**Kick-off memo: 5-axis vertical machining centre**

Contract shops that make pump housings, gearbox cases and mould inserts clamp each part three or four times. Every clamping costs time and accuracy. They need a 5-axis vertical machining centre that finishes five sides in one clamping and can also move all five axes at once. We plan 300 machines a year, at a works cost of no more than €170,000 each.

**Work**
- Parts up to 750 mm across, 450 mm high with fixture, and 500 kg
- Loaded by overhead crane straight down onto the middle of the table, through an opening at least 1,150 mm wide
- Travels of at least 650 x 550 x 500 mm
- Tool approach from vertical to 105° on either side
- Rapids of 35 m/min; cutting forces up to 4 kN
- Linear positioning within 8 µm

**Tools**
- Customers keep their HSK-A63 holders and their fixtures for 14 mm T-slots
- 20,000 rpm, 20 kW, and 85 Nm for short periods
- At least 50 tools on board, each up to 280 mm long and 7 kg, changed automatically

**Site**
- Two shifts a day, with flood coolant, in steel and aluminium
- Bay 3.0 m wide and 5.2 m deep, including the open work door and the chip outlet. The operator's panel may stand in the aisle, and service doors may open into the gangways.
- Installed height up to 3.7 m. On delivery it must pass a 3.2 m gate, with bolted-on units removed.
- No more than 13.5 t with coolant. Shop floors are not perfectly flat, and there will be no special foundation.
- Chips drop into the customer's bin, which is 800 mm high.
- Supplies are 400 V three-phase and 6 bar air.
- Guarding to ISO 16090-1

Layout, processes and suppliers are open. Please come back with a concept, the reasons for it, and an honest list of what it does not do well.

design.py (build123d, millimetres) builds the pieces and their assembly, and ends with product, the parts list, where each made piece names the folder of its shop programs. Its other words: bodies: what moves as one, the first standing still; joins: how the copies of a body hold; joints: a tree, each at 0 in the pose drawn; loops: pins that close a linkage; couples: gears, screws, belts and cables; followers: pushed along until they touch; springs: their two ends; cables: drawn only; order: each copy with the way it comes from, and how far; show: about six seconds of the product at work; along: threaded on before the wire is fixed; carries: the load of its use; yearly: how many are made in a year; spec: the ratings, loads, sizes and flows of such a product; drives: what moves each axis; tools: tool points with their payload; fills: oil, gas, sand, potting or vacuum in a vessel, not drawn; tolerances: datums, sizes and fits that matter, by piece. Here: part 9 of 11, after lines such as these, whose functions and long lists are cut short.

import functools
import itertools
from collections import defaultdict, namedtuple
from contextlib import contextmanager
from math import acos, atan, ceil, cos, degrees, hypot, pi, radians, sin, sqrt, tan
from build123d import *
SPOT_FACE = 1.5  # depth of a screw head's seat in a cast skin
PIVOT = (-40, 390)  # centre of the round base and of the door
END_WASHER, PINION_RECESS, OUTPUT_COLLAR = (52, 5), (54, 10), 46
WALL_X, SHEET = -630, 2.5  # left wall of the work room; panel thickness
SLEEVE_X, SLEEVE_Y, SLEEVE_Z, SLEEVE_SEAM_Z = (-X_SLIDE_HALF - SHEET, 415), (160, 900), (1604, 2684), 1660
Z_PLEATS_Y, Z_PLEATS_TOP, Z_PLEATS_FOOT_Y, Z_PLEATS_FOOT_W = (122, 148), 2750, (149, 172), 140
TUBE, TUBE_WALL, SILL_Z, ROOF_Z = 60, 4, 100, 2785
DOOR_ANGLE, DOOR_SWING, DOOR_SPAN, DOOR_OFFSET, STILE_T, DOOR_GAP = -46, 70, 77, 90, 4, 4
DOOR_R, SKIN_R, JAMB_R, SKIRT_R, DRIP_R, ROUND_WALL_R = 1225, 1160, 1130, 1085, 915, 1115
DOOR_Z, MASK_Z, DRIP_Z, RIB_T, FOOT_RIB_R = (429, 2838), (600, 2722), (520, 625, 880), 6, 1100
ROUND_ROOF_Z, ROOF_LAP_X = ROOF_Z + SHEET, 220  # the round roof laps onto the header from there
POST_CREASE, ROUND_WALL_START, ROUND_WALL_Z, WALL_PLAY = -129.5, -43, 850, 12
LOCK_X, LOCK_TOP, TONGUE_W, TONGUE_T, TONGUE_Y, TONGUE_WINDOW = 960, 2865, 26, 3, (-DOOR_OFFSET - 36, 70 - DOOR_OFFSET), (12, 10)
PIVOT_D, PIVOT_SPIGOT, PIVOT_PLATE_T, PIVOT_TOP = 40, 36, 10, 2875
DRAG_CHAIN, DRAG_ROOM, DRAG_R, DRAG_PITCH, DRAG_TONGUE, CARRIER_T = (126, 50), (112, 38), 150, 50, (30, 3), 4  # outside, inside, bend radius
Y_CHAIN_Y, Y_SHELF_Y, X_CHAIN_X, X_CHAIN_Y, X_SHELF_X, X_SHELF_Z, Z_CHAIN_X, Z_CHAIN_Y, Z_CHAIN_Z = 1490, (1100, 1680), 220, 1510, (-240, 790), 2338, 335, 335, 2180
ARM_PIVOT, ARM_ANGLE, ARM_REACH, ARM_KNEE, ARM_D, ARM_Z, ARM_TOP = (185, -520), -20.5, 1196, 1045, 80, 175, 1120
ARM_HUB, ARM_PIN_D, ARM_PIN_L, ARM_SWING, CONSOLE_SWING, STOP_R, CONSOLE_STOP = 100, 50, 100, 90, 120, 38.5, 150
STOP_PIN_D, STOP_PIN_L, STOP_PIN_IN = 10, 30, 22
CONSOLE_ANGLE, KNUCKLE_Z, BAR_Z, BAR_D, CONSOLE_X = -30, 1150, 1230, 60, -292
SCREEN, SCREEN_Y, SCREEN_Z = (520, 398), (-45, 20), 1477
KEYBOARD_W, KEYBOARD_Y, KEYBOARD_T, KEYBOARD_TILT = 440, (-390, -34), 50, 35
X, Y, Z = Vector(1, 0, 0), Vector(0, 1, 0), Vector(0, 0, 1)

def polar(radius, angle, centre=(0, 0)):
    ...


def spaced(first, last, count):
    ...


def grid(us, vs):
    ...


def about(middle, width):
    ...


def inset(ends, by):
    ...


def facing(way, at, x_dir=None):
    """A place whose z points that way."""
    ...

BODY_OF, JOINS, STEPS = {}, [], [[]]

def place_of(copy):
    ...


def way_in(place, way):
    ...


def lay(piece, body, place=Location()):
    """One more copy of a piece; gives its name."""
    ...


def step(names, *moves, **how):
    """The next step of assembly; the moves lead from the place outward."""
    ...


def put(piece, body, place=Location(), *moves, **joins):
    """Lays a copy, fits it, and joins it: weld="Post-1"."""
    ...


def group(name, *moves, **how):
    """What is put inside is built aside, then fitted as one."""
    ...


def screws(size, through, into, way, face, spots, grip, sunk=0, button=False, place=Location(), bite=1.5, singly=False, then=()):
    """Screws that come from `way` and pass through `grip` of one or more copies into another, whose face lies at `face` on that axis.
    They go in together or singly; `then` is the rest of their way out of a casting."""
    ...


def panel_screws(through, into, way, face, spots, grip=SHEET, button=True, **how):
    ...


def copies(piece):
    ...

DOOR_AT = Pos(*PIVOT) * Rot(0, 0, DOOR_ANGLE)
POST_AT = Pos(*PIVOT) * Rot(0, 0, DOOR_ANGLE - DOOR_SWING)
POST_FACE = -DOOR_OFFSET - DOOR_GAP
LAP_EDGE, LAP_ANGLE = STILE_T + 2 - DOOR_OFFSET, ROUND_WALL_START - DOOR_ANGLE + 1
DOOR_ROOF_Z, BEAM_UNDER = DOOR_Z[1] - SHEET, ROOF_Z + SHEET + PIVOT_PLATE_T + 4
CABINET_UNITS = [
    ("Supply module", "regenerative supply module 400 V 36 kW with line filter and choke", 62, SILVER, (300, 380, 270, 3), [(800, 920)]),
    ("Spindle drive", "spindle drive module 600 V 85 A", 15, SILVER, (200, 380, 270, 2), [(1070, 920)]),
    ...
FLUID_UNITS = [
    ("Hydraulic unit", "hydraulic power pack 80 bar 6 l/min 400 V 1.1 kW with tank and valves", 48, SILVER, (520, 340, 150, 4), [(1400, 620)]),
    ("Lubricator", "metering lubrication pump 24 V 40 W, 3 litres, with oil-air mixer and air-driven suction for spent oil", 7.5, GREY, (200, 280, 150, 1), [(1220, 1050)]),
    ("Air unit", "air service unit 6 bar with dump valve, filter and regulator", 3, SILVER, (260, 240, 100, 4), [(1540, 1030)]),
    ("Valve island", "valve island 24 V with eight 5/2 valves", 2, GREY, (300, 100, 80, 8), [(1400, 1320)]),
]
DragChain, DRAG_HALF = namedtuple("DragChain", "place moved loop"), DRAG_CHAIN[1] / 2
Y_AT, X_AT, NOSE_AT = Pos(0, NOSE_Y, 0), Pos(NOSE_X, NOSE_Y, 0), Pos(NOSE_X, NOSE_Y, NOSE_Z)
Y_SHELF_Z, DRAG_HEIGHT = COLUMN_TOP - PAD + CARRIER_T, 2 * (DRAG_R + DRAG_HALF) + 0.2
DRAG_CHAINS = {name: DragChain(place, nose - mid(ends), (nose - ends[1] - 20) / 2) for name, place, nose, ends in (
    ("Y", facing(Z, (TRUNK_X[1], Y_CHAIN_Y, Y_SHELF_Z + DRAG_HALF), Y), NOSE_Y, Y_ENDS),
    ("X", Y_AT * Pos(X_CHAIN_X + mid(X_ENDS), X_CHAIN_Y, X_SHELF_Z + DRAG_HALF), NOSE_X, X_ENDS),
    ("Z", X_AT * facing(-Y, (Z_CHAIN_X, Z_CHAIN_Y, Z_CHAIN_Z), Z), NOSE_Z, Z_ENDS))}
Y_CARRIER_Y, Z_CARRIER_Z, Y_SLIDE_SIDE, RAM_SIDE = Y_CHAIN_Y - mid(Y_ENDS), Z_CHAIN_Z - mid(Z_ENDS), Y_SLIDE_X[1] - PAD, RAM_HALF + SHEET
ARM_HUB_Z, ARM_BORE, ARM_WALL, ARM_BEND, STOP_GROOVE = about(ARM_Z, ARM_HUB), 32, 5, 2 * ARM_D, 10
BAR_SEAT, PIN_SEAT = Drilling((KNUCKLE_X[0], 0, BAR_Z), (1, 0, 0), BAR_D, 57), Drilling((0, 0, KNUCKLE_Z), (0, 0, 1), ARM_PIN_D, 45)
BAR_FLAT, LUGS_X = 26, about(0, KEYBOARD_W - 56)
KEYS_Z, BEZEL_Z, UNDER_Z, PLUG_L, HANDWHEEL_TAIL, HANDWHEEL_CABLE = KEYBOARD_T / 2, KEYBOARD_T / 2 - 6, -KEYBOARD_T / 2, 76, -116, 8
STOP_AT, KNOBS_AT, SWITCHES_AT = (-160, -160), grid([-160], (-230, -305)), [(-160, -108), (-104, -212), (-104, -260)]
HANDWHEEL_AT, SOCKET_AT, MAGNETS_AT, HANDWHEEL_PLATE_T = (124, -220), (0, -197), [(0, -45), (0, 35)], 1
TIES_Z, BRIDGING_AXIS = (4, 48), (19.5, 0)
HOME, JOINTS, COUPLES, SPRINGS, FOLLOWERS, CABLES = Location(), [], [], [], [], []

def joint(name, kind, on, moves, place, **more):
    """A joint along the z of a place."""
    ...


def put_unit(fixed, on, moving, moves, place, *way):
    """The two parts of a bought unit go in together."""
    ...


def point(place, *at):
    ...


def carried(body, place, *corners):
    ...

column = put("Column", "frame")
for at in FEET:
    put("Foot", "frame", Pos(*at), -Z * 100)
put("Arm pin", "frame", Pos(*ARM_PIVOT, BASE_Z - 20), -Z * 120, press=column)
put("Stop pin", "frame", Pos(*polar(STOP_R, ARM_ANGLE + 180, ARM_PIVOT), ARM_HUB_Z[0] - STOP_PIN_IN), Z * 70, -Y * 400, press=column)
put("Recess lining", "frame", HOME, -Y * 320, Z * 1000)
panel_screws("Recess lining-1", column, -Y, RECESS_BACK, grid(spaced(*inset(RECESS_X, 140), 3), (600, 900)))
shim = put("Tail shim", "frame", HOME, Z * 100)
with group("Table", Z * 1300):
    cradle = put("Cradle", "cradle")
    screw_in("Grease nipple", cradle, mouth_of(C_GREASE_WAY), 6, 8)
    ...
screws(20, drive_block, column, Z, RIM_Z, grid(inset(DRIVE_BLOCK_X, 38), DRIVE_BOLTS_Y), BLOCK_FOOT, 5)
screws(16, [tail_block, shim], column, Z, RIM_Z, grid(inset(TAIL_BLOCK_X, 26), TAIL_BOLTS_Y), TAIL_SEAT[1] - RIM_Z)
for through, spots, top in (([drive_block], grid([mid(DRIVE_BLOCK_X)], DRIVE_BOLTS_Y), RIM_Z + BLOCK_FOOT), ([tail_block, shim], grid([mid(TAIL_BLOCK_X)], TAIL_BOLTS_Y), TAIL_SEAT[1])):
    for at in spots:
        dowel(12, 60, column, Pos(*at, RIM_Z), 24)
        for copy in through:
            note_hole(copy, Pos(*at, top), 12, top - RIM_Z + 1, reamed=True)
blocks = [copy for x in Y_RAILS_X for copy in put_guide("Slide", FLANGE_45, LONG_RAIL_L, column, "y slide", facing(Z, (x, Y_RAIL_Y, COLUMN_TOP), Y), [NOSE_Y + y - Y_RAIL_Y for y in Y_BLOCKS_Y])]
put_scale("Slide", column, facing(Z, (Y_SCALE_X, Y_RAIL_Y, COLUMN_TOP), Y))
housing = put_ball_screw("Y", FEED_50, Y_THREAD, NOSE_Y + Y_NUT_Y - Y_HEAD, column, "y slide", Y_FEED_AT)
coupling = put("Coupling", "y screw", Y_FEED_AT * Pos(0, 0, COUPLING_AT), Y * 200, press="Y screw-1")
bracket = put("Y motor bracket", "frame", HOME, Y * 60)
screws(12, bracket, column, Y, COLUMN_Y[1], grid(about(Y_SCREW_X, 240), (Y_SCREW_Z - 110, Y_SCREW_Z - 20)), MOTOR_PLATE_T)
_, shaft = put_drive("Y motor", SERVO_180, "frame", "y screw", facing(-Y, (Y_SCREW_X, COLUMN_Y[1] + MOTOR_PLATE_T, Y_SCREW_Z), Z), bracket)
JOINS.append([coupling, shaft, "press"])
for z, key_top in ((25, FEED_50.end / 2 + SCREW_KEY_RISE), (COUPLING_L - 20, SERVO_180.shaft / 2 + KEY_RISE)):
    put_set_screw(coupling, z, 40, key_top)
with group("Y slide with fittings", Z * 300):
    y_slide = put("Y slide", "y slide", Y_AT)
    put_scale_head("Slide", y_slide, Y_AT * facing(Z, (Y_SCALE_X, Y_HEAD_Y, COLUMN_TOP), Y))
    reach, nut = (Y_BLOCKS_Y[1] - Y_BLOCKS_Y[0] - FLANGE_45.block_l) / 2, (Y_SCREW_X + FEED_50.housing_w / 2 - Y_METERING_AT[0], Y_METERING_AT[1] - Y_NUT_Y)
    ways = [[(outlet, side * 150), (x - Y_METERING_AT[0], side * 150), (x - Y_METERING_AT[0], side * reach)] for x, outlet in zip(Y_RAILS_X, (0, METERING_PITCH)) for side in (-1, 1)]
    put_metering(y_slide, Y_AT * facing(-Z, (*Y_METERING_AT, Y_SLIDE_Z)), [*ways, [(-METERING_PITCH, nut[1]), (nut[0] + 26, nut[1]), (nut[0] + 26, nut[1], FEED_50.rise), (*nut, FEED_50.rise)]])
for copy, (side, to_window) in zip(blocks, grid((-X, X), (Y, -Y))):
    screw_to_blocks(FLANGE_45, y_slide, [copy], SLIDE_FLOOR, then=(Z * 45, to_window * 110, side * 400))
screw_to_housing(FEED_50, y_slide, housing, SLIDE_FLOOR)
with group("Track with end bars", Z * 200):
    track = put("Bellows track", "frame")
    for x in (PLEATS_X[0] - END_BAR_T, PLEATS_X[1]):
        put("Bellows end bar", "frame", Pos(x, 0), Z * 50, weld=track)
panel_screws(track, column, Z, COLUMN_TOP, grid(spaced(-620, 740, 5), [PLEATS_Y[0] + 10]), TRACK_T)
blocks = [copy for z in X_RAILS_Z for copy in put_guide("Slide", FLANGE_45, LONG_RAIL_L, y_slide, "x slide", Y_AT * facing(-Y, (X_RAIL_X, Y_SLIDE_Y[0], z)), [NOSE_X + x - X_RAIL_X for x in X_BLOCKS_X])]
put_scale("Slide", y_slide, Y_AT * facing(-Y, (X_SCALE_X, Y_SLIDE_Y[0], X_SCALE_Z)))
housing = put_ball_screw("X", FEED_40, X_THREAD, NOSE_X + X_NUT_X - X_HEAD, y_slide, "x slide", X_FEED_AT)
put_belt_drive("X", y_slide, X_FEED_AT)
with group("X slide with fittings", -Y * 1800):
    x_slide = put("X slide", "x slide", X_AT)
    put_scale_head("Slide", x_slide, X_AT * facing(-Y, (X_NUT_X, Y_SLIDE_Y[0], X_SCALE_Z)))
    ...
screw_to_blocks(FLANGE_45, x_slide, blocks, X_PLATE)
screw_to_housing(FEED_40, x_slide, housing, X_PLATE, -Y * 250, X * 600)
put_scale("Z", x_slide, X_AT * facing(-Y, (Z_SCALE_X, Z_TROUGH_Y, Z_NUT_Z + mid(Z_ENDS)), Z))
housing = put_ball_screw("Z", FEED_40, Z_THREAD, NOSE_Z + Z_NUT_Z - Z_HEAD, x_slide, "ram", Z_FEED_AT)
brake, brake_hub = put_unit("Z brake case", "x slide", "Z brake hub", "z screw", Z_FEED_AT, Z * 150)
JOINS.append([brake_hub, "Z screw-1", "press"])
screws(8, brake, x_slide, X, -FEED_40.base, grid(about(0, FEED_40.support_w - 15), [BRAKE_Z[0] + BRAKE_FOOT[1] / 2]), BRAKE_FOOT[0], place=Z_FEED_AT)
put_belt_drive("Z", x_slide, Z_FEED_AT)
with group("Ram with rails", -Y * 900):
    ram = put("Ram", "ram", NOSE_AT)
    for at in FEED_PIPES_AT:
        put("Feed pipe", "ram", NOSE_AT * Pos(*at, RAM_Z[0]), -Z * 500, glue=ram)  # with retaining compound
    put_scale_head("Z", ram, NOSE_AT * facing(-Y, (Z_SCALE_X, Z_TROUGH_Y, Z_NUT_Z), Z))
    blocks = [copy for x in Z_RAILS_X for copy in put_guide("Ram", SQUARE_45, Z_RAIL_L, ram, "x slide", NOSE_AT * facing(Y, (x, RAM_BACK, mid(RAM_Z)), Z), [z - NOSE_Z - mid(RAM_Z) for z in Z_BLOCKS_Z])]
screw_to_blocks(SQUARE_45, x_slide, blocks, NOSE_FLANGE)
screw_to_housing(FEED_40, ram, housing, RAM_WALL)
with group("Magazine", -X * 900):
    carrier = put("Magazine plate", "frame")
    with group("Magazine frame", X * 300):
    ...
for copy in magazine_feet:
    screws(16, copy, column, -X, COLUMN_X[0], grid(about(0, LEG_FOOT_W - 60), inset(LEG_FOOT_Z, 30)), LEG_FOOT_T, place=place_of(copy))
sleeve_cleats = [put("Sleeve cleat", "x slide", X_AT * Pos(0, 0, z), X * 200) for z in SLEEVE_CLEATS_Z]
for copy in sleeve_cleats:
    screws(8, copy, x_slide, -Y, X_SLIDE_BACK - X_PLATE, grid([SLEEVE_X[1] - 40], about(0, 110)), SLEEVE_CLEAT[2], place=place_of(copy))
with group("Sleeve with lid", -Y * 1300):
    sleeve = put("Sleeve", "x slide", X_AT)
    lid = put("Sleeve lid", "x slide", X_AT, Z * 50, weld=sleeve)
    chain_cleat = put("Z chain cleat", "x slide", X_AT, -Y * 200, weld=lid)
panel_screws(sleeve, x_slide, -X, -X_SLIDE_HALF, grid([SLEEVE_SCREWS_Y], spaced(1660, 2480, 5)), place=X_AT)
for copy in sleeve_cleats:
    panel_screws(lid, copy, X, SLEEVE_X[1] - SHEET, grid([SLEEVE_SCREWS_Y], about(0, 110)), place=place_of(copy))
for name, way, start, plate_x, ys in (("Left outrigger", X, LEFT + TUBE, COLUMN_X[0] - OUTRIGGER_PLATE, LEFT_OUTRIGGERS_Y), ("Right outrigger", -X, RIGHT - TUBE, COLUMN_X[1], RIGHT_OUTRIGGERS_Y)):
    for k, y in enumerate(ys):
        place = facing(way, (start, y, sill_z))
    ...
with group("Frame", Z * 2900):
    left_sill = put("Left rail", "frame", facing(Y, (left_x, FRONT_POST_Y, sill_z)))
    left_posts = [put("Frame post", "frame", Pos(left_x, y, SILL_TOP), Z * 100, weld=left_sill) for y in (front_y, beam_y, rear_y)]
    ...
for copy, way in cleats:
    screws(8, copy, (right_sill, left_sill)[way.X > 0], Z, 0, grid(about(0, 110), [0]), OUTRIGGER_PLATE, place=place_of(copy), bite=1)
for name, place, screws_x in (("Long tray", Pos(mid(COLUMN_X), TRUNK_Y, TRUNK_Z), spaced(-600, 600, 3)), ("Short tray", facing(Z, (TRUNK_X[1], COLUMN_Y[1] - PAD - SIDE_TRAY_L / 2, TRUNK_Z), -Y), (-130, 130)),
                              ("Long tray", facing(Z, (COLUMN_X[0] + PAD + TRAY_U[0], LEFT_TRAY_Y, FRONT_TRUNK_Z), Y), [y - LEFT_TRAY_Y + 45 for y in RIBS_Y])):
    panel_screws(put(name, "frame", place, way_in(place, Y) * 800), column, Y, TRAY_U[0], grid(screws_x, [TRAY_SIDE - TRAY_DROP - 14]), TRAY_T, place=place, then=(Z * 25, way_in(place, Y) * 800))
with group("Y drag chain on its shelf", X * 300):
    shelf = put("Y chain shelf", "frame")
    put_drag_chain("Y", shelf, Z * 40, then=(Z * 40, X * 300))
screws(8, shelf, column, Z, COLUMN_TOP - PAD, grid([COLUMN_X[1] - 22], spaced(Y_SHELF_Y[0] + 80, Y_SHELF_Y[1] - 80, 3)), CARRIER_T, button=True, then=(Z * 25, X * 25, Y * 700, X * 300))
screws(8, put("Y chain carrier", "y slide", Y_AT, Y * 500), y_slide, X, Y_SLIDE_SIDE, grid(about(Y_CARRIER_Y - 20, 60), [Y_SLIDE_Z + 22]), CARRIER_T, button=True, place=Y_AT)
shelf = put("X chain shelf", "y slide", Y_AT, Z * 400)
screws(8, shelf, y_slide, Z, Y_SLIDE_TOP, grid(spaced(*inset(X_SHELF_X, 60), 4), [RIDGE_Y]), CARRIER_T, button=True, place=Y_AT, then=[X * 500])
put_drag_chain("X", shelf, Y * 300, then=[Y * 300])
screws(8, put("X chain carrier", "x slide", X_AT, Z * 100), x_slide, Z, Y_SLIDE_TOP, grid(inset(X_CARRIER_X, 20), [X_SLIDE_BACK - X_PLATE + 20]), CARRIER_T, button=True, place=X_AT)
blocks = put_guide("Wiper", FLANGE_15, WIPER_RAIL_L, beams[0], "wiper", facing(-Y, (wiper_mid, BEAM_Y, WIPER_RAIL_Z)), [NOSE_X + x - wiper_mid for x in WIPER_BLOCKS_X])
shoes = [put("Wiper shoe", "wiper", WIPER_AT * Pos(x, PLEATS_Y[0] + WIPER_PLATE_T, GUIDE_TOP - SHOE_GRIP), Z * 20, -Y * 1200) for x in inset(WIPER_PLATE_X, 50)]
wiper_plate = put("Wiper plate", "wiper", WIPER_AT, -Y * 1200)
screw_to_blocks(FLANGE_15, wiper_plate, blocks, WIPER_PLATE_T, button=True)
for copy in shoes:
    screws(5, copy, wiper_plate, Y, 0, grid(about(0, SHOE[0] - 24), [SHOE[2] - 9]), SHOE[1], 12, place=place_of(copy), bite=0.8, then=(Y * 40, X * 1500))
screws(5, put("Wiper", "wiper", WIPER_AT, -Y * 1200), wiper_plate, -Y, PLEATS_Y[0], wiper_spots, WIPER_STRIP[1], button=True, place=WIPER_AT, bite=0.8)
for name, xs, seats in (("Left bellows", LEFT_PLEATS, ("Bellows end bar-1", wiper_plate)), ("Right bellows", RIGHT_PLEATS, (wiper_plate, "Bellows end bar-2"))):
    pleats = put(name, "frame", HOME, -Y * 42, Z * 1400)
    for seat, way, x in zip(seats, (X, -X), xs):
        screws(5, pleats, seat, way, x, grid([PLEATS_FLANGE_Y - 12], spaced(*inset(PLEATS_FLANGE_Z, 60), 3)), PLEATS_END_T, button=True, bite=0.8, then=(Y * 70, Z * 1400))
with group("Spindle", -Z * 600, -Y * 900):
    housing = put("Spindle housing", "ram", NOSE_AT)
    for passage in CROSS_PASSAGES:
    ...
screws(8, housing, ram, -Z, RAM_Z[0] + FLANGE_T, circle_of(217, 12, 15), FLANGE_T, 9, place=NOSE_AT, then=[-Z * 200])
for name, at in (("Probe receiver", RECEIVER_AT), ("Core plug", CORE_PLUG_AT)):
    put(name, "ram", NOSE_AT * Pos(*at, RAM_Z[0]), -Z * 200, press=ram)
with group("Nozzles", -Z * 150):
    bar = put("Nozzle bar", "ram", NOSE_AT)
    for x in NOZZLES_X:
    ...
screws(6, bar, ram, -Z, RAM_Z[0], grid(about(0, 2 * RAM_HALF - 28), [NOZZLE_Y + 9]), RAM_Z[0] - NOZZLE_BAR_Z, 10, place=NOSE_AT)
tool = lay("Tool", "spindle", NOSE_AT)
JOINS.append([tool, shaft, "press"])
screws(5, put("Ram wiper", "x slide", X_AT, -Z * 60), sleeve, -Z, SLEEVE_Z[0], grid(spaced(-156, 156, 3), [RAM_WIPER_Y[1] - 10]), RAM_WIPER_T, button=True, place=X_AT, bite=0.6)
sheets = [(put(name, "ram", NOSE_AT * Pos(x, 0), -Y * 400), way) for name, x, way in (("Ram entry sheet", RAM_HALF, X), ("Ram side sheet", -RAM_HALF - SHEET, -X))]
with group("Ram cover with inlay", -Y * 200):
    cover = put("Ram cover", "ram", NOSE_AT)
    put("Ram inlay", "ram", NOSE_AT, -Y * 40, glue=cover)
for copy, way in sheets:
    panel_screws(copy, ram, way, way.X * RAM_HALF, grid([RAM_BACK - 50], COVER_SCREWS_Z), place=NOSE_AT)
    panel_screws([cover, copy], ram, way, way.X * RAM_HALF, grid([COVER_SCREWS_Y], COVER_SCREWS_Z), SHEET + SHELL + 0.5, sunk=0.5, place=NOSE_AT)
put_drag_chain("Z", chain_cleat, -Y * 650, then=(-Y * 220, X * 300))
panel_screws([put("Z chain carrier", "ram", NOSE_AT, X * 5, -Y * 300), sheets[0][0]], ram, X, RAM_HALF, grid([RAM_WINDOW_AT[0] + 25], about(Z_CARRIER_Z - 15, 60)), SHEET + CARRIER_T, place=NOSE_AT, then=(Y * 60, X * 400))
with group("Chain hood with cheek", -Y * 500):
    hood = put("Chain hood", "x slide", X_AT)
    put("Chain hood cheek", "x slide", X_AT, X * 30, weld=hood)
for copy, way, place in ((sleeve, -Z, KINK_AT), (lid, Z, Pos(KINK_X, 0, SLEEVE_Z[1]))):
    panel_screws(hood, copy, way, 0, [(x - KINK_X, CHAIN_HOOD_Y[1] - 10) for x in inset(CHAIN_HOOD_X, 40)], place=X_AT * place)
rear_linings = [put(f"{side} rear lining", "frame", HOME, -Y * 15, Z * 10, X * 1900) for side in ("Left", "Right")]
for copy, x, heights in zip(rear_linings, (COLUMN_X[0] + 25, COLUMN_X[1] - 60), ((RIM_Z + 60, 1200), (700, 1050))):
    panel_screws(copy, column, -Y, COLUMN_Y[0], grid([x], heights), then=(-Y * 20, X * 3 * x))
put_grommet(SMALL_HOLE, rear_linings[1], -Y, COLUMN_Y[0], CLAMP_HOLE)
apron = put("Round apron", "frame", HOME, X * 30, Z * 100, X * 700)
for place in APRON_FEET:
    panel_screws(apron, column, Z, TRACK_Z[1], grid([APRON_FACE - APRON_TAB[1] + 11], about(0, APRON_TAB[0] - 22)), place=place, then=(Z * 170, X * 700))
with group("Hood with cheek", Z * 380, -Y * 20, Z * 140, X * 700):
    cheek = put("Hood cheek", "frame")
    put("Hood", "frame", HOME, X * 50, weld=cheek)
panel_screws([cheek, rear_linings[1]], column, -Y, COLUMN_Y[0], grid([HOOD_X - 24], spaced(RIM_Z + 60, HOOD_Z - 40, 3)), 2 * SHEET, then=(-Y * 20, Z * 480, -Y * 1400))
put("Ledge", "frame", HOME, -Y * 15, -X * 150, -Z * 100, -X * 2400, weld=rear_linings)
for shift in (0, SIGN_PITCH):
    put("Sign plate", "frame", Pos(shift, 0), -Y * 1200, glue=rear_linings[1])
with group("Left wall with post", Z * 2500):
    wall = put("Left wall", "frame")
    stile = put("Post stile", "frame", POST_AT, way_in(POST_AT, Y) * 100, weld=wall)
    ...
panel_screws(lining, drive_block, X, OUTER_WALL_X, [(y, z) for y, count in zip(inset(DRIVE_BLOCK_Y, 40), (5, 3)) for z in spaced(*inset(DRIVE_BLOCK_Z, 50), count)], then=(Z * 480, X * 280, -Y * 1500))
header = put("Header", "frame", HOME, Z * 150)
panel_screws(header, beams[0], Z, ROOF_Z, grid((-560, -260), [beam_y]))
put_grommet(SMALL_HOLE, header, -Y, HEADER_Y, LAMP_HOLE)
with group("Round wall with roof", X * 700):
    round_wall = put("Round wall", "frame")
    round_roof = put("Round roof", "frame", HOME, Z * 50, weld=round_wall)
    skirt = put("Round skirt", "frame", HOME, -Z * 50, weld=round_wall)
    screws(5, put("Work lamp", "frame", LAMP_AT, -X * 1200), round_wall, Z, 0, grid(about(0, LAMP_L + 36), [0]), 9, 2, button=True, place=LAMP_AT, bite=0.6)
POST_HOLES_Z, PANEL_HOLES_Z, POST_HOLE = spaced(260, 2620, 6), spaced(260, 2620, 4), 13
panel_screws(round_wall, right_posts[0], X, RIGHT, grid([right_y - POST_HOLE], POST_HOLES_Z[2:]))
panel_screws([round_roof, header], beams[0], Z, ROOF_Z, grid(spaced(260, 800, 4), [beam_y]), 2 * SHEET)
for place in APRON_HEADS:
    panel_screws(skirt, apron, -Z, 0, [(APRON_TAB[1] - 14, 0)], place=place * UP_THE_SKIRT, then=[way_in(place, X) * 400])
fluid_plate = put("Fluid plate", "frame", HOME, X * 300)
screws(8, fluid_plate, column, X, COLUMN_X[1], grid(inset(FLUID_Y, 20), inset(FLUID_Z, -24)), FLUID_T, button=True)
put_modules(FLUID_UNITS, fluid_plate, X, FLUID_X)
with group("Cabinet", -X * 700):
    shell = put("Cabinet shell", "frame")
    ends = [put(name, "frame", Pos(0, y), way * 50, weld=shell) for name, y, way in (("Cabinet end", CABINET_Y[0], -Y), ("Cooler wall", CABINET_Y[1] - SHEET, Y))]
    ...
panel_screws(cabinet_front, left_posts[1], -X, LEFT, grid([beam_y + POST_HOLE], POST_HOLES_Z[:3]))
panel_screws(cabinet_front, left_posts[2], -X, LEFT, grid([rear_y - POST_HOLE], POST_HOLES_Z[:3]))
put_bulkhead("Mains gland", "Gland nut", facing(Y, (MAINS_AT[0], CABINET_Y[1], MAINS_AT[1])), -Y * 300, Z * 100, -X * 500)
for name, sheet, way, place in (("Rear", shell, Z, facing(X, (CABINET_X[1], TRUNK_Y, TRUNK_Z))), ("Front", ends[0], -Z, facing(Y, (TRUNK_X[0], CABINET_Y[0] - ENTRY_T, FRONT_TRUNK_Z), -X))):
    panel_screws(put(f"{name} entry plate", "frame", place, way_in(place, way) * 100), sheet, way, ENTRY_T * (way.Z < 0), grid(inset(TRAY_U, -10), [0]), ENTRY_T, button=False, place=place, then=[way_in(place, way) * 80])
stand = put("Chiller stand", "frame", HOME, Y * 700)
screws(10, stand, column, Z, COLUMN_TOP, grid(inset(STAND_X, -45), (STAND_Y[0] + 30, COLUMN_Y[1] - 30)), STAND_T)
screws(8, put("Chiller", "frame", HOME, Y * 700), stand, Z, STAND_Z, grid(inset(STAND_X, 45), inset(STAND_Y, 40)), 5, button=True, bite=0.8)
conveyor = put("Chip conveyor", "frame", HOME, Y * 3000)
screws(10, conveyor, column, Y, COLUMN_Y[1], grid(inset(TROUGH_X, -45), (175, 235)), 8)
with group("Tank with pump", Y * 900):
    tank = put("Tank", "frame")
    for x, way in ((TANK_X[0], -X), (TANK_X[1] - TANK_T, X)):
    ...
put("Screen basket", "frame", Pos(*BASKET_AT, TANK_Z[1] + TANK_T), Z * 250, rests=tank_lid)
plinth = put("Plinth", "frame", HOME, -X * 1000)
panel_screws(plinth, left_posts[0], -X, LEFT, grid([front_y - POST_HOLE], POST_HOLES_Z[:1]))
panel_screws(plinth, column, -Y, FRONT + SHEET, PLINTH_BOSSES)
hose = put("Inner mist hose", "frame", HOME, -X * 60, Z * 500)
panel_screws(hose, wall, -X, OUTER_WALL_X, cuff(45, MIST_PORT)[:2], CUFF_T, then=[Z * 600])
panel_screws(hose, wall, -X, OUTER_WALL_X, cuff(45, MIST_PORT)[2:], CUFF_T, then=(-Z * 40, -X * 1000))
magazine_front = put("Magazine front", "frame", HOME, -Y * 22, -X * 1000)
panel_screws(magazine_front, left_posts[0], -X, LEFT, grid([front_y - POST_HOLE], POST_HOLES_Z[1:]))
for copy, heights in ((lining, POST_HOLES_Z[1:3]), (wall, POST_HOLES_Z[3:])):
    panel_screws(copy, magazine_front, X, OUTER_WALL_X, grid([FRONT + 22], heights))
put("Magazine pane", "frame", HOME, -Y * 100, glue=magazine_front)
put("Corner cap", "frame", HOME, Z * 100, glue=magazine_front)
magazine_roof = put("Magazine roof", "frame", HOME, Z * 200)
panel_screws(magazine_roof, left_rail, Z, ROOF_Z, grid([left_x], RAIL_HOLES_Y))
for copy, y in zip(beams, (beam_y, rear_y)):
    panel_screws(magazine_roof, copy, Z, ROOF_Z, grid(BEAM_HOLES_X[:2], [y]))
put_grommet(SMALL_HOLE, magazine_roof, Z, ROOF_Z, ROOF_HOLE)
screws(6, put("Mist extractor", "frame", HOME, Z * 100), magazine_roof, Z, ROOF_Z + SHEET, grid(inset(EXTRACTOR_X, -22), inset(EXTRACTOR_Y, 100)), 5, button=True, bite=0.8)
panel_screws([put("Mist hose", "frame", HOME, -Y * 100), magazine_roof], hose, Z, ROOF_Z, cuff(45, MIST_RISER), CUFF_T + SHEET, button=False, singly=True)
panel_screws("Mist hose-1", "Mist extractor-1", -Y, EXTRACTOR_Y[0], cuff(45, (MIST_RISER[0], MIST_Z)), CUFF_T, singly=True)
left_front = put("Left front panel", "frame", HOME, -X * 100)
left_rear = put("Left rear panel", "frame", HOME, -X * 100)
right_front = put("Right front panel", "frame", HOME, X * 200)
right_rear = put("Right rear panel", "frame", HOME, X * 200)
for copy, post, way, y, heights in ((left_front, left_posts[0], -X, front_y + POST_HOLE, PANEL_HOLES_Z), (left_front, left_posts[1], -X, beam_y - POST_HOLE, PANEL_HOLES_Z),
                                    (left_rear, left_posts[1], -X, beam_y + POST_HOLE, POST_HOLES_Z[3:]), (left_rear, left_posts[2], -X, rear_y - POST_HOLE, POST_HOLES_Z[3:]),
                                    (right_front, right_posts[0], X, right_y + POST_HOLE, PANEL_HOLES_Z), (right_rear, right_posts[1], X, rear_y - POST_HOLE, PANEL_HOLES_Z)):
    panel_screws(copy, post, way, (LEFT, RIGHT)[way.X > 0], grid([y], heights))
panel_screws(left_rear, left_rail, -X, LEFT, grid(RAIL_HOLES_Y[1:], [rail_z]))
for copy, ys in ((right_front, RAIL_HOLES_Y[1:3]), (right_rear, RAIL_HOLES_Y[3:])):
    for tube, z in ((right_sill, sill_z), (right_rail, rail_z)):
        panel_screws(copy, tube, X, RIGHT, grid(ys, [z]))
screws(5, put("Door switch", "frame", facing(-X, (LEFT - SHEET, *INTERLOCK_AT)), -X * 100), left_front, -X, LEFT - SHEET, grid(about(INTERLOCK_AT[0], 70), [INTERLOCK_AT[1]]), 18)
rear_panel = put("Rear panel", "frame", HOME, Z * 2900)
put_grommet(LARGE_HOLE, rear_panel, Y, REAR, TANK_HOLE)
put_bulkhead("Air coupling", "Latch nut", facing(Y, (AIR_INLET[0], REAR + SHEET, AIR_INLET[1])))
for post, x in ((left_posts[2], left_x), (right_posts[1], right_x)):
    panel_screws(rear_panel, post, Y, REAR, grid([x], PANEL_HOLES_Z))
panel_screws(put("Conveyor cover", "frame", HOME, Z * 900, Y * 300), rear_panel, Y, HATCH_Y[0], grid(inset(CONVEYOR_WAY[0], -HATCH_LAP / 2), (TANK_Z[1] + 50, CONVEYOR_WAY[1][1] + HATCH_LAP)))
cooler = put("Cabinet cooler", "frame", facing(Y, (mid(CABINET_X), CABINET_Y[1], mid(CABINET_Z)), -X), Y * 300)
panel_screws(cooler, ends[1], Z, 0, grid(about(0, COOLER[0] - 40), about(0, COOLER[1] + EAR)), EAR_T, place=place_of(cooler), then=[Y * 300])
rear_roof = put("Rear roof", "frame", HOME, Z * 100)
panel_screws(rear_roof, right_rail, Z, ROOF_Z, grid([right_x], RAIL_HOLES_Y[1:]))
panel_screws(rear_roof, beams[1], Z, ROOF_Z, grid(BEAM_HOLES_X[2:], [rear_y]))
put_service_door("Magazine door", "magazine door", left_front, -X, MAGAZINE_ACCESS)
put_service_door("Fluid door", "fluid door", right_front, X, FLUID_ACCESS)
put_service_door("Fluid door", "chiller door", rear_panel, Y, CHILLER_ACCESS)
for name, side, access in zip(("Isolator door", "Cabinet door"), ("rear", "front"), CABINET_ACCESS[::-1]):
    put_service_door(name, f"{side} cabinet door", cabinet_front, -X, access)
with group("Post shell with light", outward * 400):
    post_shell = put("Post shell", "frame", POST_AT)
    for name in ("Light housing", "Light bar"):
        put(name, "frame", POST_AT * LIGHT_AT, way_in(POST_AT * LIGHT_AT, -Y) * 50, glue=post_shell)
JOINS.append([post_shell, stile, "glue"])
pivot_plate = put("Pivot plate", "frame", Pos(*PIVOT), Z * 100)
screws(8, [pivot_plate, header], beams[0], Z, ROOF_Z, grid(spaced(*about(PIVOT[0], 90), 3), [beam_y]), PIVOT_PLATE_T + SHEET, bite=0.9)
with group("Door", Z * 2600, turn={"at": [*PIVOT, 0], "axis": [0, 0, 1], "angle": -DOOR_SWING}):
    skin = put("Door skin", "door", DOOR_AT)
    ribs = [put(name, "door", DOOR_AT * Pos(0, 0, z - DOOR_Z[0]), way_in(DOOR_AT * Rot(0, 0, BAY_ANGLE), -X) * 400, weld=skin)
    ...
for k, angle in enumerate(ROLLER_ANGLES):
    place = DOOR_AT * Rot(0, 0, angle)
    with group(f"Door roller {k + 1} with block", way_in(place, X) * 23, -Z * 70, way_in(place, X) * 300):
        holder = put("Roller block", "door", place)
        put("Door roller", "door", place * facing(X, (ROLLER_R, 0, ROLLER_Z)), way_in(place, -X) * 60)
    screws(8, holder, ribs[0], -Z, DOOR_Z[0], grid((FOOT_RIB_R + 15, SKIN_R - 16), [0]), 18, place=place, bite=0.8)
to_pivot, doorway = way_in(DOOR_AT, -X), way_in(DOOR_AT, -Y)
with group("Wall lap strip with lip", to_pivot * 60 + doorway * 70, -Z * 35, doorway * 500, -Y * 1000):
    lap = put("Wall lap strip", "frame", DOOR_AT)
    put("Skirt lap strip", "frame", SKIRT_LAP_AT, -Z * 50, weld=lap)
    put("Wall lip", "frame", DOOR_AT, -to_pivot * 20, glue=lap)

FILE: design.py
panel_screws(lap, round_wall, -X, ROUND_WALL_R - 0.02, grid([0], spaced(ROUND_WALL_Z + 60, POST_HOLES_Z[-1], 4)), place=DOOR_AT * Rot(0, 0, LAP_ANGLE), then=(to_pivot * 60, doorway * 500, -Y * 1000))
with group("Roof lap strip with lip", -Z * 80, doorway * 250, Z * 600):
    lap = put("Roof lap strip", "frame", DOOR_AT)
    put("Roof lip", "frame", DOOR_AT, Z * 20, glue=lap)
panel_screws(lap, round_roof, -Z, ROUND_ROOF_Z, grid(spaced(250, 950, 3), [70]), place=DOOR_AT, then=(-Z * 40, doorway * 250, Z * 600))
put("Door seal", "frame", POST_AT, way_in(POST_AT, Y) * 20, Z * 2500, glue=stile)
pin = put("Door pin", "frame", Pos(*PIVOT, ROOF_Z + SHEET), Z * 120, press=pivot_plate)
screws(8, put("End washer", "frame", Pos(*PIVOT, PIVOT_TOP), Z * 50), pin, Z, PIVOT_TOP, [PIVOT], END_WASHER[1], button=True, bite=1.3)
panel_screws(put("Guard lock", "frame", POST_AT, Z * 100), wall, Z, ROOF_Z + SHEET, grid(about(LOCK_X - 60, 230), [POST_FACE - STILE_T - 20]), 4, place=POST_AT)
panel_screws(put("Lock tongue", "door", DOOR_AT, Z * 100), door_roof, Z, DOOR_Z[1], grid([LOCK_X], (TONGUE_Y[1] - 50, TONGUE_Y[1] - 12)), TONGUE_T, place=DOOR_AT)
joint("door", "hinge", "frame", "door", Pos(*PIVOT, DOOR_ROOF_Z), range=[-DOOR_SWING, 0])  # upright: the drag of its bush and rollers keeps it where it is left

# ---- Pleated cover over the ram
panel_screws(put("Z bellows holder", "x slide", X_AT, -Y * 1200), lid, Z, SLEEVE_Z[1], grid(about(0, Z_PLEATS_FOOT_W - 26), [Z_PLEATS_FOOT_Y[0] + 10]), place=X_AT, then=[-Y * 1200])
put("Z bellows", "x slide", X_AT, -Y * 1200)

# ---- Console
ARM_AT = Pos(*ARM_PIVOT) * Rot(0, 0, ARM_ANGLE)
HEAD_AT = Pos(*polar(ARM_REACH, ARM_ANGLE, ARM_PIVOT)) * Rot(0, 0, CONSOLE_ANGLE)
SCREEN_AT = HEAD_AT * Pos(CONSOLE_X, 0)
KEYBOARD_AT = SCREEN_AT * Pos(0, 0, BAR_Z) * Rot(KEYBOARD_TILT, 0, 0)
HANDWHEEL_PLACE = KEYBOARD_AT * Pos(*HANDWHEEL_AT, UNDER_Z - HANDWHEEL_PLATE_T) * Rot(0, 180, 0)
PLUG_PLACE = KEYBOARD_AT * Pos(*SOCKET_AT, UNDER_Z) * Rot(0, 180, 0)
with group("Console arm", Z * 55, way_in(ARM_AT, -Y) * 100, -Y * 600):
    arm = put("Arm", "arm", ARM_AT)
    hub = put("Arm hub", "arm", ARM_AT, way_in(ARM_AT, -X) * 100, weld=arm)
    arm_socket = put("Arm socket", "arm", HEAD_AT, Z * 50, weld=arm)
    put("Arm bush", "arm", ARM_AT * Pos(0, 0, ARM_HUB_Z[0]), -Z * 70, press=hub)
    put("Arm bush", "arm", HEAD_AT * facing(-Z, (0, 0, KNUCKLE_Z)), Z * 70, press=arm_socket)
    put("Stop pin", "arm", HEAD_AT * Pos(*polar(STOP_R, CONSOLE_STOP), KNUCKLE_Z - STOP_PIN_IN), Z * 30, press=arm_socket)
with group("Console", Z * 100):
    leftward, upward = way_in(HEAD_AT, -X), way_in(KEYBOARD_AT, Z)
    knuckle = put("Knuckle", "console", HEAD_AT)
    put("Arm pin", "console", HEAD_AT * Pos(0, 0, KNUCKLE_Z + PIN_SEAT.depth - ARM_PIN_L), -Z * 60, press=knuckle)
    put("Cable hook", "console", HEAD_AT, -Z * 40, glue=knuckle)
    bar = put("Console bar", "console", HEAD_AT, leftward * 100, press=knuckle)
    housing = put("Keyboard housing", "console", KEYBOARD_AT, leftward * 480)
    screws(6, housing, bar, Y, BAR_D / 2, grid(LUGS_X, [0]), 10, 5, button=True, place=KEYBOARD_AT * Rot(-KEYBOARD_TILT, 0, 0))
    with group("Keyboard with switches", upward * 60):
        keyboard = put("Keyboard", "console", KEYBOARD_AT)
        for name, spots in (("Override knob", KNOBS_AT), ("Selector", SWITCHES_AT)):
            for at in spots:
                put(name, "console", KEYBOARD_AT * Pos(*at, KEYS_Z), upward * 50)
        put_unit("Panel stop collar", "console", "Panel stop button", "console", KEYBOARD_AT * Pos(*STOP_AT, KEYS_Z), upward * 50)
    screws(5, housing, keyboard, -Z, UNDER_Z + 8, grid(about(0, KEYBOARD_W - 44), inset(KEYBOARD_Y, 45)), 8, 5, button=True, place=KEYBOARD_AT, bite=1.4)
    plate = put("Handwheel plate", "console", KEYBOARD_AT, -upward * 30, glue=housing)
    with group("Handwheel with magnets", -upward * 30):
        handwheel = lay("Handwheel", "console", HANDWHEEL_PLACE)
        step([handwheel, *(lay(f"Handwheel stop {name}", "console", HANDWHEEL_PLACE * facing(Y, (0, 66, 21))) for name in ("collar", "button"))])
        for at in MAGNETS_AT:
            put("Magnet", "console", HANDWHEEL_PLACE * Pos(*at), upward * 20, glue=handwheel, magnet=plate)
    screws(4, put("Handwheel plug", "console", PLUG_PLACE, -upward * 30), housing, Z, 0, grid((-13, 13), (-13, 13)), 3, place=PLUG_PLACE, bite=1)
    housing = put("Screen housing", "console", SCREEN_AT, Z * 50)
    screws(10, bar, housing, -Z, BAR_Z + BAR_FLAT, grid((-100, 100), [0]), BAR_D / 2 + BAR_FLAT, 2, place=SCREEN_AT)
    display, _ = put_unit("Display", "console", "Display panel", "console", SCREEN_AT, way_in(HEAD_AT, -Y) * 80)
    screws(5, housing, display, Y, SCREEN_Y[1] - 5, grid((-180, 180), about(SCREEN_Z, 260)), 5, SPOT_FACE, button=True, place=SCREEN_AT)
TAG_PLACE = facing(-Z, point(PLUG_PLACE, 0, 0, PLUG_L) + way_in(HEAD_AT, Y) * 30 - Z * 78, way_in(HEAD_AT, -Y))
bridging, tag = put("Bridging plug", "bridging plug", TAG_PLACE * Pos(*BRIDGING_AXIS), -Z * 100), lay("Cable tag", "bridging plug", TAG_PLACE)
step([tag], in_place="tied")
JOINS.append([tag, bridging, "tie"])
# Both pivots are upright; the console's overhang cocks the pins in their plain bushes, whose friction keeps the setting
joint("arm", "hinge", "frame", "arm", ARM_AT * Pos(0, 0, ARM_Z), range=[-ARM_SWING, 0], lifts_off=True)
joint("console", "hinge", "arm", "console", HEAD_AT * Pos(0, 0, KNUCKLE_Z), range=[0, CONSOLE_SWING], lifts_off=True)
joint("bridging plug", "hinge", "console", "bridging plug", TAG_PLACE * Pos(0, 0, TIES_Z[1]), slack=True)  # it dangles on the handwheel's cable

if __name__ == "__main__":
    assembly = Compound(children=[
        *copies("Column"),  # Column
        *copies("Foot"),  # Foot
        *copies("Arm pin"),  # Arm pin
        *copies("Stop pin"),  # Stop pin
        *copies("Recess lining"),  # Recess lining
        *copies("Button screw M6x10"),  # Button screw M6x10
        *copies("Tail shim"),  # Tail shim
        *copies("Cradle"),  # Cradle
        *copies("Grease nipple"),  # Grease nipple
        *copies("Plate seal"),  # Plate seal
        *copies("Angle encoder case"),  # Angle encoder case
        *copies("Angle encoder shaft"),  # Angle encoder shaft
        *copies("Button screw M5x16"),  # Button screw M5x16
        *copies("Rotary plate"),  # Rotary plate
        *copies("C nut ring"),  # C nut ring
        *copies("C bearing outer ring"),  # C bearing outer ring
        *copies("C bearing inner ring"),  # C bearing inner ring
        *copies("C gear"),  # C gear
        *copies("Cap screw M8x110"),  # Cap screw M8x110
        *copies("Cap screw M8x45"),  # Cap screw M8x45
        *copies("C hub"),  # C hub
        *copies("Dowel 16x32"),  # Dowel 16x32
        *copies("Clamp disc"),  # Clamp disc
        *copies("Disc shim"),  # Disc shim
        *copies("Cap screw M12x130"),  # Cap screw M12x130
        *copies("Clamp cylinder"),  # Clamp cylinder
        *copies("Clamp piston"),  # Clamp piston
        *copies("O-ring 165"),  # O-ring 165
        *copies("Return spring"),  # Return spring
        *copies("Banjo fitting"),  # Banjo fitting
        *copies("Cap screw M10x40"),  # Cap screw M10x40
        *copies("C reducer case"),  # C reducer case
        *copies("C reducer shaft"),  # C reducer shaft
        *copies("C reducer input"),  # C reducer input
        *copies("C pinion"),  # C pinion
        *copies("End washer"),  # End washer
        *copies("Button screw M8x16"),  # Button screw M8x16
        *copies("C motor case"),  # C motor case
        *copies("C motor shaft"),  # C motor shaft
        *copies("Cap screw M10x30"),  # Cap screw M10x30
        *copies("Jack block"),  # Jack block
        *copies("Cap screw M6x25"),  # Cap screw M6x25
        *copies("Cap screw M8x30"),  # Cap screw M8x30
        *copies("Grease tube"),  # Grease tube
        *copies("Pan gasket"),  # Pan gasket
        *copies("Cradle pan"),  # Cradle pan
        *copies("Table wing"),  # Table wing
        *copies("Drive journal"),  # Drive journal
        *copies("Cap screw M16x160"),  # Cap screw M16x160
        *copies("Encoder sleeve"),  # Encoder sleeve
        *copies("Drive block"),  # Drive block
        *copies("Drive seal"),  # Drive seal
        *copies("A bearing outer ring"),  # A bearing outer ring
        *copies("A bearing inner ring"),  # A bearing inner ring
        *copies("A gear"),  # A gear
        *copies("C scissor ring"),  # C scissor ring
        *copies("A scissor ring"),  # A scissor ring
        *copies("Die spring"),  # Die spring
        *copies("Shoulder screw"),  # Shoulder screw
        *copies("Cap screw M6x100"),  # Cap screw M6x100
        *copies("Gear cover"),  # Gear cover
        *copies("A reducer case"),  # A reducer case
        *copies("A reducer shaft"),  # A reducer shaft
        *copies("A reducer input"),  # A reducer input
        *copies("A pinion"),  # A pinion
        *copies("Brake motor case"),  # Brake motor case
        *copies("Brake motor shaft"),  # Brake motor shaft
        *copies("Tail journal"),  # Tail journal
        *copies("Tail block"),  # Tail block
        *copies("Tail seal"),  # Tail seal
        *copies("Tail bearing outer ring"),  # Tail bearing outer ring
        *copies("Tail bearing inner ring"),  # Tail bearing inner ring
        *copies("Tail spacer"),  # Tail spacer
        *copies("Tail cap"),  # Tail cap
        *copies("Cap screw M12x160"),  # Cap screw M12x160
        *copies("Cap screw M10x70"),  # Cap screw M10x70
        *copies("Cap screw M20x65"),  # Cap screw M20x65
        *copies("Cap screw M16x60"),  # Cap screw M16x60
        *copies("Dowel 12x60"),  # Dowel 12x60
        *copies("Bellows track"),  # Bellows track
        *copies("Bellows end bar"),  # Bellows end bar
        *copies("Slide rail"),  # Slide rail
        *copies("Cap screw M12x40"),  # Cap screw M12x40
        *copies("Slide block"),  # Slide block
        *copies("Slide scale"),  # Slide scale
        *copies("Y screw"),  # Y screw
        *copies("Y nut"),  # Y nut
        *copies("Nut housing 50"),  # Nut housing 50
        *copies("Floating support 40"),  # Floating support 40
        *copies("Buffer 50x66"),  # Buffer 50x66
        *copies("Fixed support 40"),  # Fixed support 40
        *copies("Buffer 50x342"),  # Buffer 50x342
        *copies("Locknut 40"),  # Locknut 40
        *copies("Cap screw M12x60"),  # Cap screw M12x60
        *copies("Coupling"),  # Coupling
        *copies("Y motor bracket"),  # Y motor bracket
        *copies("Y motor case"),  # Y motor case
        *copies("Y motor shaft"),  # Y motor shaft
        *copies("Set screw"),  # Set screw
        *copies("Y slide"),  # Y slide
        *copies("Slide scale head"),  # Slide scale head
        *copies("Metering block"),  # Metering block
        *copies("Cap screw M5x30"),  # Cap screw M5x30
        *copies("X screw"),  # X screw

        *copies("X nut"),  # X nut
        *copies("Nut housing 40"),  # Nut housing 40
        *copies("Floating support 30"),  # Floating support 30
        *copies("Buffer 40x54"),  # Buffer 40x54
        *copies("Fixed support 30"),  # Fixed support 30
        *copies("Buffer 40x270"),  # Buffer 40x270
        *copies("Locknut 30"),  # Locknut 30
        *copies("Motor plate"),  # Motor plate
        *copies("X motor case"),  # X motor case
        *copies("X motor shaft"),  # X motor shaft
        *copies("Motor pulley"),  # Motor pulley
        *copies("Screw pulley"),  # Screw pulley
        *copies("Belt"),  # Belt
        *copies("X slide"),  # X slide
        *copies("Z scale"),  # Z scale
        *copies("Z screw"),  # Z screw
        *copies("Z nut"),  # Z nut
        *copies("Z brake case"),  # Z brake case
        *copies("Z brake hub"),  # Z brake hub
        *copies("Ram"),  # Ram
        *copies("Feed pipe"),  # Feed pipe
        *copies("Z scale head"),  # Z scale head
        *copies("Ram rail"),  # Ram rail
        *copies("Ram block"),  # Ram block
        *copies("Magazine plate"),  # Magazine plate
        *copies("Magazine beam"),  # Magazine beam
        *copies("Cam box plate"),  # Cam box plate
        *copies("Magazine cheek"),  # Magazine cheek
        *copies("Magazine foot"),  # Magazine foot
        *copies("Chain motor case"),  # Chain motor case
        *copies("Chain motor shaft"),  # Chain motor shaft
        *copies("Idler axle"),  # Idler axle
        *copies("Idler bearing outer ring"),  # Idler bearing outer ring
        *copies("Idler bearing inner ring"),  # Idler bearing inner ring
        *copies("Drive hub"),  # Drive hub
        *copies("Sprocket"),  # Sprocket
        *copies("Idler hub"),  # Idler hub
        *copies("Idler circlip"),  # Idler circlip
        *copies("Chain guide"),  # Chain guide
        *copies("Chain"),  # Chain
        *copies("Front pot guide"),  # Front pot guide
        *copies("Rear pot guide"),  # Rear pot guide
        *copies("Pot"),  # Pot
        *copies("Pot roller"),  # Pot roller
        *copies("Pot locator"),  # Pot locator
        *copies("Locating pin"),  # Locating pin
        *copies("Pot pin"),  # Pot pin
        *copies("Tipping fork"),  # Tipping fork
        *copies("Tipping cylinder"),  # Tipping cylinder
        *copies("Tipping rod"),  # Tipping rod
        *copies("Cam box case"),  # Cam box case
        *copies("Cam box shaft"),  # Cam box shaft
        *copies("Cam box quill"),  # Cam box quill
        *copies("Cam box yoke"),  # Cam box yoke
        *copies("Gripper"),  # Gripper
        *copies("Lock pin"),  # Lock pin
        *copies("Lock spring"),  # Lock spring
        *copies("Lock button"),  # Lock button
        *copies("Latch"),  # Latch
        *copies("Latch rod"),  # Latch rod
        *copies("Latch spring"),  # Latch spring
        *copies("Dowel 4x20"),  # Dowel 4x20
        *copies("Sleeve cleat"),  # Sleeve cleat
        *copies("Sleeve"),  # Sleeve
        *copies("Sleeve lid"),  # Sleeve lid
        *copies("Z chain cleat"),  # Z chain cleat
        *copies("Left outrigger"),  # Left outrigger
        *copies("Outrigger plate"),  # Outrigger plate
        *copies("Outrigger gusset"),  # Outrigger gusset
        *copies("Outrigger cleat"),  # Outrigger cleat
        *copies("Right outrigger"),  # Right outrigger
        *copies("Left rail"),  # Left rail
        *copies("Frame post"),  # Frame post
        *copies("Cross beam"),  # Cross beam
        *copies("Right top rail"),  # Right top rail
        *copies("Right sill"),  # Right sill
        *copies("Long tray"),  # Long tray
        *copies("Short tray"),  # Short tray
        *copies("Y chain shelf"),  # Y chain shelf
        *copies("Y drag chain"),  # Y drag chain
        *copies("Y chain carrier"),  # Y chain carrier
        *copies("X chain shelf"),  # X chain shelf
        *copies("X drag chain"),  # X drag chain
        *copies("X chain carrier"),  # X chain carrier
        *copies("Wiper rail"),  # Wiper rail
        *copies("Cap screw M4x16"),  # Cap screw M4x16
        *copies("Wiper block"),  # Wiper block
        *copies("Wiper shoe"),  # Wiper shoe
        *copies("Wiper plate"),  # Wiper plate
        *copies("Button screw M5x10"),  # Button screw M5x10
        *copies("Wiper"),  # Wiper
        *copies("Left bellows"),  # Left bellows
        *copies("Right bellows"),  # Right bellows
        *copies("Spindle housing"),  # Spindle housing
        *copies("Plug 6"),  # Plug 6
        *copies("Plug 5"),  # Plug 5
        *copies("Stator"),  # Stator
        *copies("Spindle shaft"),  # Spindle shaft
        *copies("Labyrinth ring"),  # Labyrinth ring
        *copies("Front bearing outer ring"),  # Front bearing outer ring
        *copies("Front bearing inner ring"),  # Front bearing inner ring
        *copies("Inner spacer"),  # Inner spacer
        *copies("Outer spacer"),  # Outer spacer
        *copies("Front locknut"),  # Front locknut
        *copies("Rotor"),  # Rotor
        *copies("Nose cap"),  # Nose cap
        *copies("Bearing carrier"),  # Bearing carrier
        *copies("Oil dam"),  # Oil dam
        *copies("O-ring 9"),  # O-ring 9
        *copies("Push-in fitting"),  # Push-in fitting
        *copies("Water fitting"),  # Water fitting
        *copies("Preload spring"),  # Preload spring
        *copies("Bearing sleeve"),  # Bearing sleeve
        *copies("Rear bearing outer ring"),  # Rear bearing outer ring
        *copies("Rear bearing inner ring"),  # Rear bearing inner ring
        *copies("Rear locknut"),  # Rear locknut
        *copies("Encoder wheel"),  # Encoder wheel
        *copies("Disc spring stack"),  # Disc spring stack
        *copies("Drawbar"),  # Drawbar
        *copies("Clamp finger"),  # Clamp finger
        *copies("Clamping set"),  # Clamping set
        *copies("Release cylinder"),  # Release cylinder
        *copies("Release piston"),  # Release piston
        *copies("Clamp switch"),  # Clamp switch
        *copies("Encoder head"),  # Encoder head
        *copies("Probe receiver"),  # Probe receiver
        *copies("Core plug"),  # Core plug
        *copies("Nozzle bar"),  # Nozzle bar
        *copies("Nozzle"),  # Nozzle
        *copies("O-ring 16"),  # O-ring 16
        *copies("Tool"),  # Tool
        *copies("Ram wiper"),  # Ram wiper
        *copies("Ram entry sheet"),  # Ram entry sheet
        *copies("Ram side sheet"),  # Ram side sheet
        *copies("Ram cover"),  # Ram cover
        *copies("Ram inlay"),  # Ram inlay
        *copies("Button screw M6x16"),  # Button screw M6x16
        *copies("Z drag chain"),  # Z drag chain
        *copies("Z chain carrier"),  # Z chain carrier
        *copies("Chain hood"),  # Chain hood
        *copies("Chain hood cheek"),  # Chain hood cheek
        *copies("Left rear lining"),  # Left rear lining
        *copies("Right rear lining"),  # Right rear lining
        *copies("Grommet 25"),  # Grommet 25
        *copies("Round apron"),  # Round apron
        *copies("Hood cheek"),  # Hood cheek
        *copies("Hood"),  # Hood
        *copies("Ledge"),  # Ledge
        *copies("Sign plate"),  # Sign plate
        *copies("Left wall"),  # Left wall
        *copies("Post stile"),  # Post stile
        *copies("Left lining"),  # Left lining
        *copies("Shutter"),  # Shutter
        *copies("Shutter guide"),  # Shutter guide
        *copies("Shutter cylinder"),  # Shutter cylinder
        *copies("Shutter rod"),  # Shutter rod
        *copies("Header"),  # Header
        *copies("Round wall"),  # Round wall
        *copies("Round roof"),  # Round roof
        *copies("Round skirt"),  # Round skirt
        *copies("Work lamp"),  # Work lamp
        *copies("Fluid plate"),  # Fluid plate
        *copies("Hydraulic unit"),  # Hydraulic unit
        *copies("Lubricator"),  # Lubricator
        *copies("Air unit"),  # Air unit
        *copies("Valve island"),  # Valve island
        *copies("Cabinet shell"),  # Cabinet shell
        *copies("Cabinet end"),  # Cabinet end
        *copies("Cooler wall"),  # Cooler wall
        *copies("Earth stud"),  # Earth stud
        *copies("Mounting rail"),  # Mounting rail
        *copies("Mounting plate"),  # Mounting plate
        *copies("Supply module"),  # Supply module
        *copies("Spindle drive"),  # Spindle drive
        *copies("Axis drive"),  # Axis drive
        *copies("Controller"),  # Controller
        *copies("Power supply"),  # Power supply
        *copies("Input module"),  # Input module
        *copies("Isolator"),  # Isolator
        *copies("Mains inlet"),  # Mains inlet
        *copies("Breaker row"),  # Breaker row
        *copies("Contactor row"),  # Contactor row
        *copies("Terminal row"),  # Terminal row
        *copies("Wiring duct"),  # Wiring duct
        *copies("Cabinet front"),  # Cabinet front
        *copies("Mains gland"),  # Mains gland
        *copies("Gland nut"),  # Gland nut
        *copies("Rear entry plate"),  # Rear entry plate
        *copies("Front entry plate"),  # Front entry plate
        *copies("Chiller stand"),  # Chiller stand
        *copies("Chiller"),  # Chiller
        *copies("Chip conveyor"),  # Chip conveyor
        *copies("Tank"),  # Tank
        *copies("Tank end"),  # Tank end
        *copies("Tank foot"),  # Tank foot
        *copies("Tank lid"),  # Tank lid
        *copies("Coolant pump"),  # Coolant pump
        *copies("Screen basket"),  # Screen basket
        *copies("Plinth"),  # Plinth
        *copies("Inner mist hose"),  # Inner mist hose
        *copies("Magazine front"),  # Magazine front
        *copies("Magazine pane"),  # Magazine pane
        *copies("Corner cap"),  # Corner cap
        *copies("Magazine roof"),  # Magazine roof
        *copies("Mist extractor"),  # Mist extractor
        *copies("Mist hose"),  # Mist hose
        *copies("Left front panel"),  # Left front panel
        *copies("Left rear panel"),  # Left rear panel
        *copies("Right front panel"),  # Right front panel
        *copies("Right rear panel"),  # Right rear panel
        *copies("Door switch"),  # Door switch
        *copies("Rear panel"),  # Rear panel
        *copies("Grommet 80"),  # Grommet 80
        *copies("Air coupling"),  # Air coupling
        *copies("Conveyor cover"),  # Conveyor cover
        *copies("Latch nut"),  # Latch nut
        *copies("Cabinet cooler"),  # Cabinet cooler
        *copies("Rear roof"),  # Rear roof
        *copies("Magazine door"),  # Magazine door
        *copies("Hinge foot"),  # Hinge foot
        *copies("Hinge leaf"),  # Hinge leaf
        *copies("Magazine door pane"),  # Magazine door pane
        *copies("Door tag"),  # Door tag
        *copies("Latch housing"),  # Latch housing
        *copies("Latch insert"),  # Latch insert
        *copies("Latch cam"),  # Latch cam
        *copies("Fluid door"),  # Fluid door
        *copies("Isolator door"),  # Isolator door
        *copies("Door gasket"),  # Door gasket
        *copies("Handle plate"),  # Handle plate
        *copies("Isolator handle"),  # Isolator handle
        *copies("Cabinet door"),  # Cabinet door
        *copies("Post shell"),  # Post shell
        *copies("Light housing"),  # Light housing
        *copies("Light bar"),  # Light bar
        *copies("Pivot plate"),  # Pivot plate
        *copies("Door skin"),  # Door skin
        *copies("Door foot rib"),  # Door foot rib
        *copies("Door rib"),  # Door rib
        *copies("Rim cover"),  # Rim cover
        *copies("Drip skirt"),  # Drip skirt
        *copies("Leading stile"),  # Leading stile
        *copies("Trailing stile"),  # Trailing stile
        *copies("Bay post"),  # Bay post
        *copies("Window plate"),  # Window plate
        *copies("Pane rail"),  # Pane rail
        *copies("Pane bar"),  # Pane bar
        *copies("Door roof"),  # Door roof
        *copies("Door hub"),  # Door hub
        *copies("Door bush"),  # Door bush
        *copies("Door crown"),  # Door crown
        *copies("Door sill"),  # Door sill
        *copies("Door pane"),  # Door pane
        *copies("Pane seal"),  # Pane seal
        *copies("Pane side clamp"),  # Pane side clamp
        *copies("Pane clamp"),  # Pane clamp
        *copies("Lower door mask"),  # Lower door mask
        *copies("Upper door mask"),  # Upper door mask
        *copies("Door handle"),  # Door handle
        *copies("Roller block"),  # Roller block
        *copies("Door roller"),  # Door roller
        *copies("Wall lap strip"),  # Wall lap strip
        *copies("Skirt lap strip"),  # Skirt lap strip
        *copies("Wall lip"),  # Wall lip
        *copies("Roof lap strip"),  # Roof lap strip
        *copies("Roof lip"),  # Roof lip
        *copies("Door seal"),  # Door seal
        *copies("Door pin"),  # Door pin
        *copies("Guard lock"),  # Guard lock
        *copies("Lock tongue"),  # Lock tongue
        *copies("Z bellows holder"),  # Z bellows holder
        *copies("Z bellows"),  # Z bellows
        *copies("Arm"),  # Arm
        *copies("Arm hub"),  # Arm hub
        *copies("Arm socket"),  # Arm socket
        *copies("Arm bush"),  # Arm bush
        *copies("Knuckle"),  # Knuckle
        *copies("Cable hook"),  # Cable hook
        *copies("Console bar"),  # Console bar
        *copies("Keyboard housing"),  # Keyboard housing
        *copies("Keyboard"),  # Keyboard
        *copies("Override knob"),  # Override knob
        *copies("Selector"),  # Selector
        *copies("Panel stop collar"),  # Panel stop collar
        *copies("Panel stop button"),  # Panel stop button
        *copies("Handwheel plate"),  # Handwheel plate
        *copies("Handwheel"),  # Handwheel
        *copies("Handwheel stop collar"),  # Handwheel stop collar
        *copies("Handwheel stop button"),  # Handwheel stop button
        *copies("Magnet"),  # Magnet
        *copies("Handwheel plug"),  # Handwheel plug
        *copies("Screen housing"),  # Screen housing
        *copies("Display"),  # Display
        *copies("Display panel"),  # Display panel
        *copies("Bridging plug"),  # Bridging plug
        *copies("Cable tag"),  # Cable tag
    ])


SLIDES_AT, UNIT_SIZES, PORTS_TAKEN = {"y slide": Y_AT, "x slide": X_AT, "ram": NOSE_AT}, {name: sizes for name, _, _, _, sizes, _ in CABINET_UNITS + FLUID_UNITS}, defaultdict(itertools.count)


def lead(copy, at, out, *moves):
    """The corners from a port, given with the way out of it in the copy's coordinates, on to each (axis, place) in turn in those of the copy's slide."""
    body, corners = BODY_OF[copy], [point(place_of(copy), *corner) for corner in (at, Vector(at) + out)]
    for axis, to in moves:
        corners.append(corners[-1] + axis * (to + axis.dot(SLIDES_AT.get(body, HOME).position - corners[-1])))
    return [(body, corner) for corner in corners]


def beside(corners, offset):
    """The same way, set off by that much at its start, and mitred at each corner."""
    ways, moved = [(end - start).normalized() for (_, start), (_, end) in zip(corners, corners[1:])], []
    for (body, at), before, after in zip(corners, ways[:1] + ways, ways + ways[-1:]):
        mitre = (before + after).normalized()
        moved.append((body, at + offset - before * (offset.dot(mitre) / before.dot(mitre))))
        offset -= mitre * 2 * offset.dot(mitre)
    return moved


def round_chain(axis, fixed, moving):
    """Four corners about a drag chain's loop."""
    place, _, centre = DRAG_CHAINS[axis]
    corners = [(x, 0, z) for x, z in (polar(DRAG_R / cos(pi / 8), -112.5 - 45 * k, (centre, DRAG_R)) for k in range(4))]
    return carried(fixed, place, *corners[:2]) + carried(moving, place, *corners[2:])


# Each trunk is a row of legs; lines join and leave it along the first straight of a leg
fixed, Y_RUN_Z, X_RUN_Z, SLIDE_RISER_Y = functools.partial(carried, "frame", HOME), Y_SHELF_Z + DRAG_HALF, X_SHELF_Z + DRAG_HALF, Y_CARRIER_Y + 190
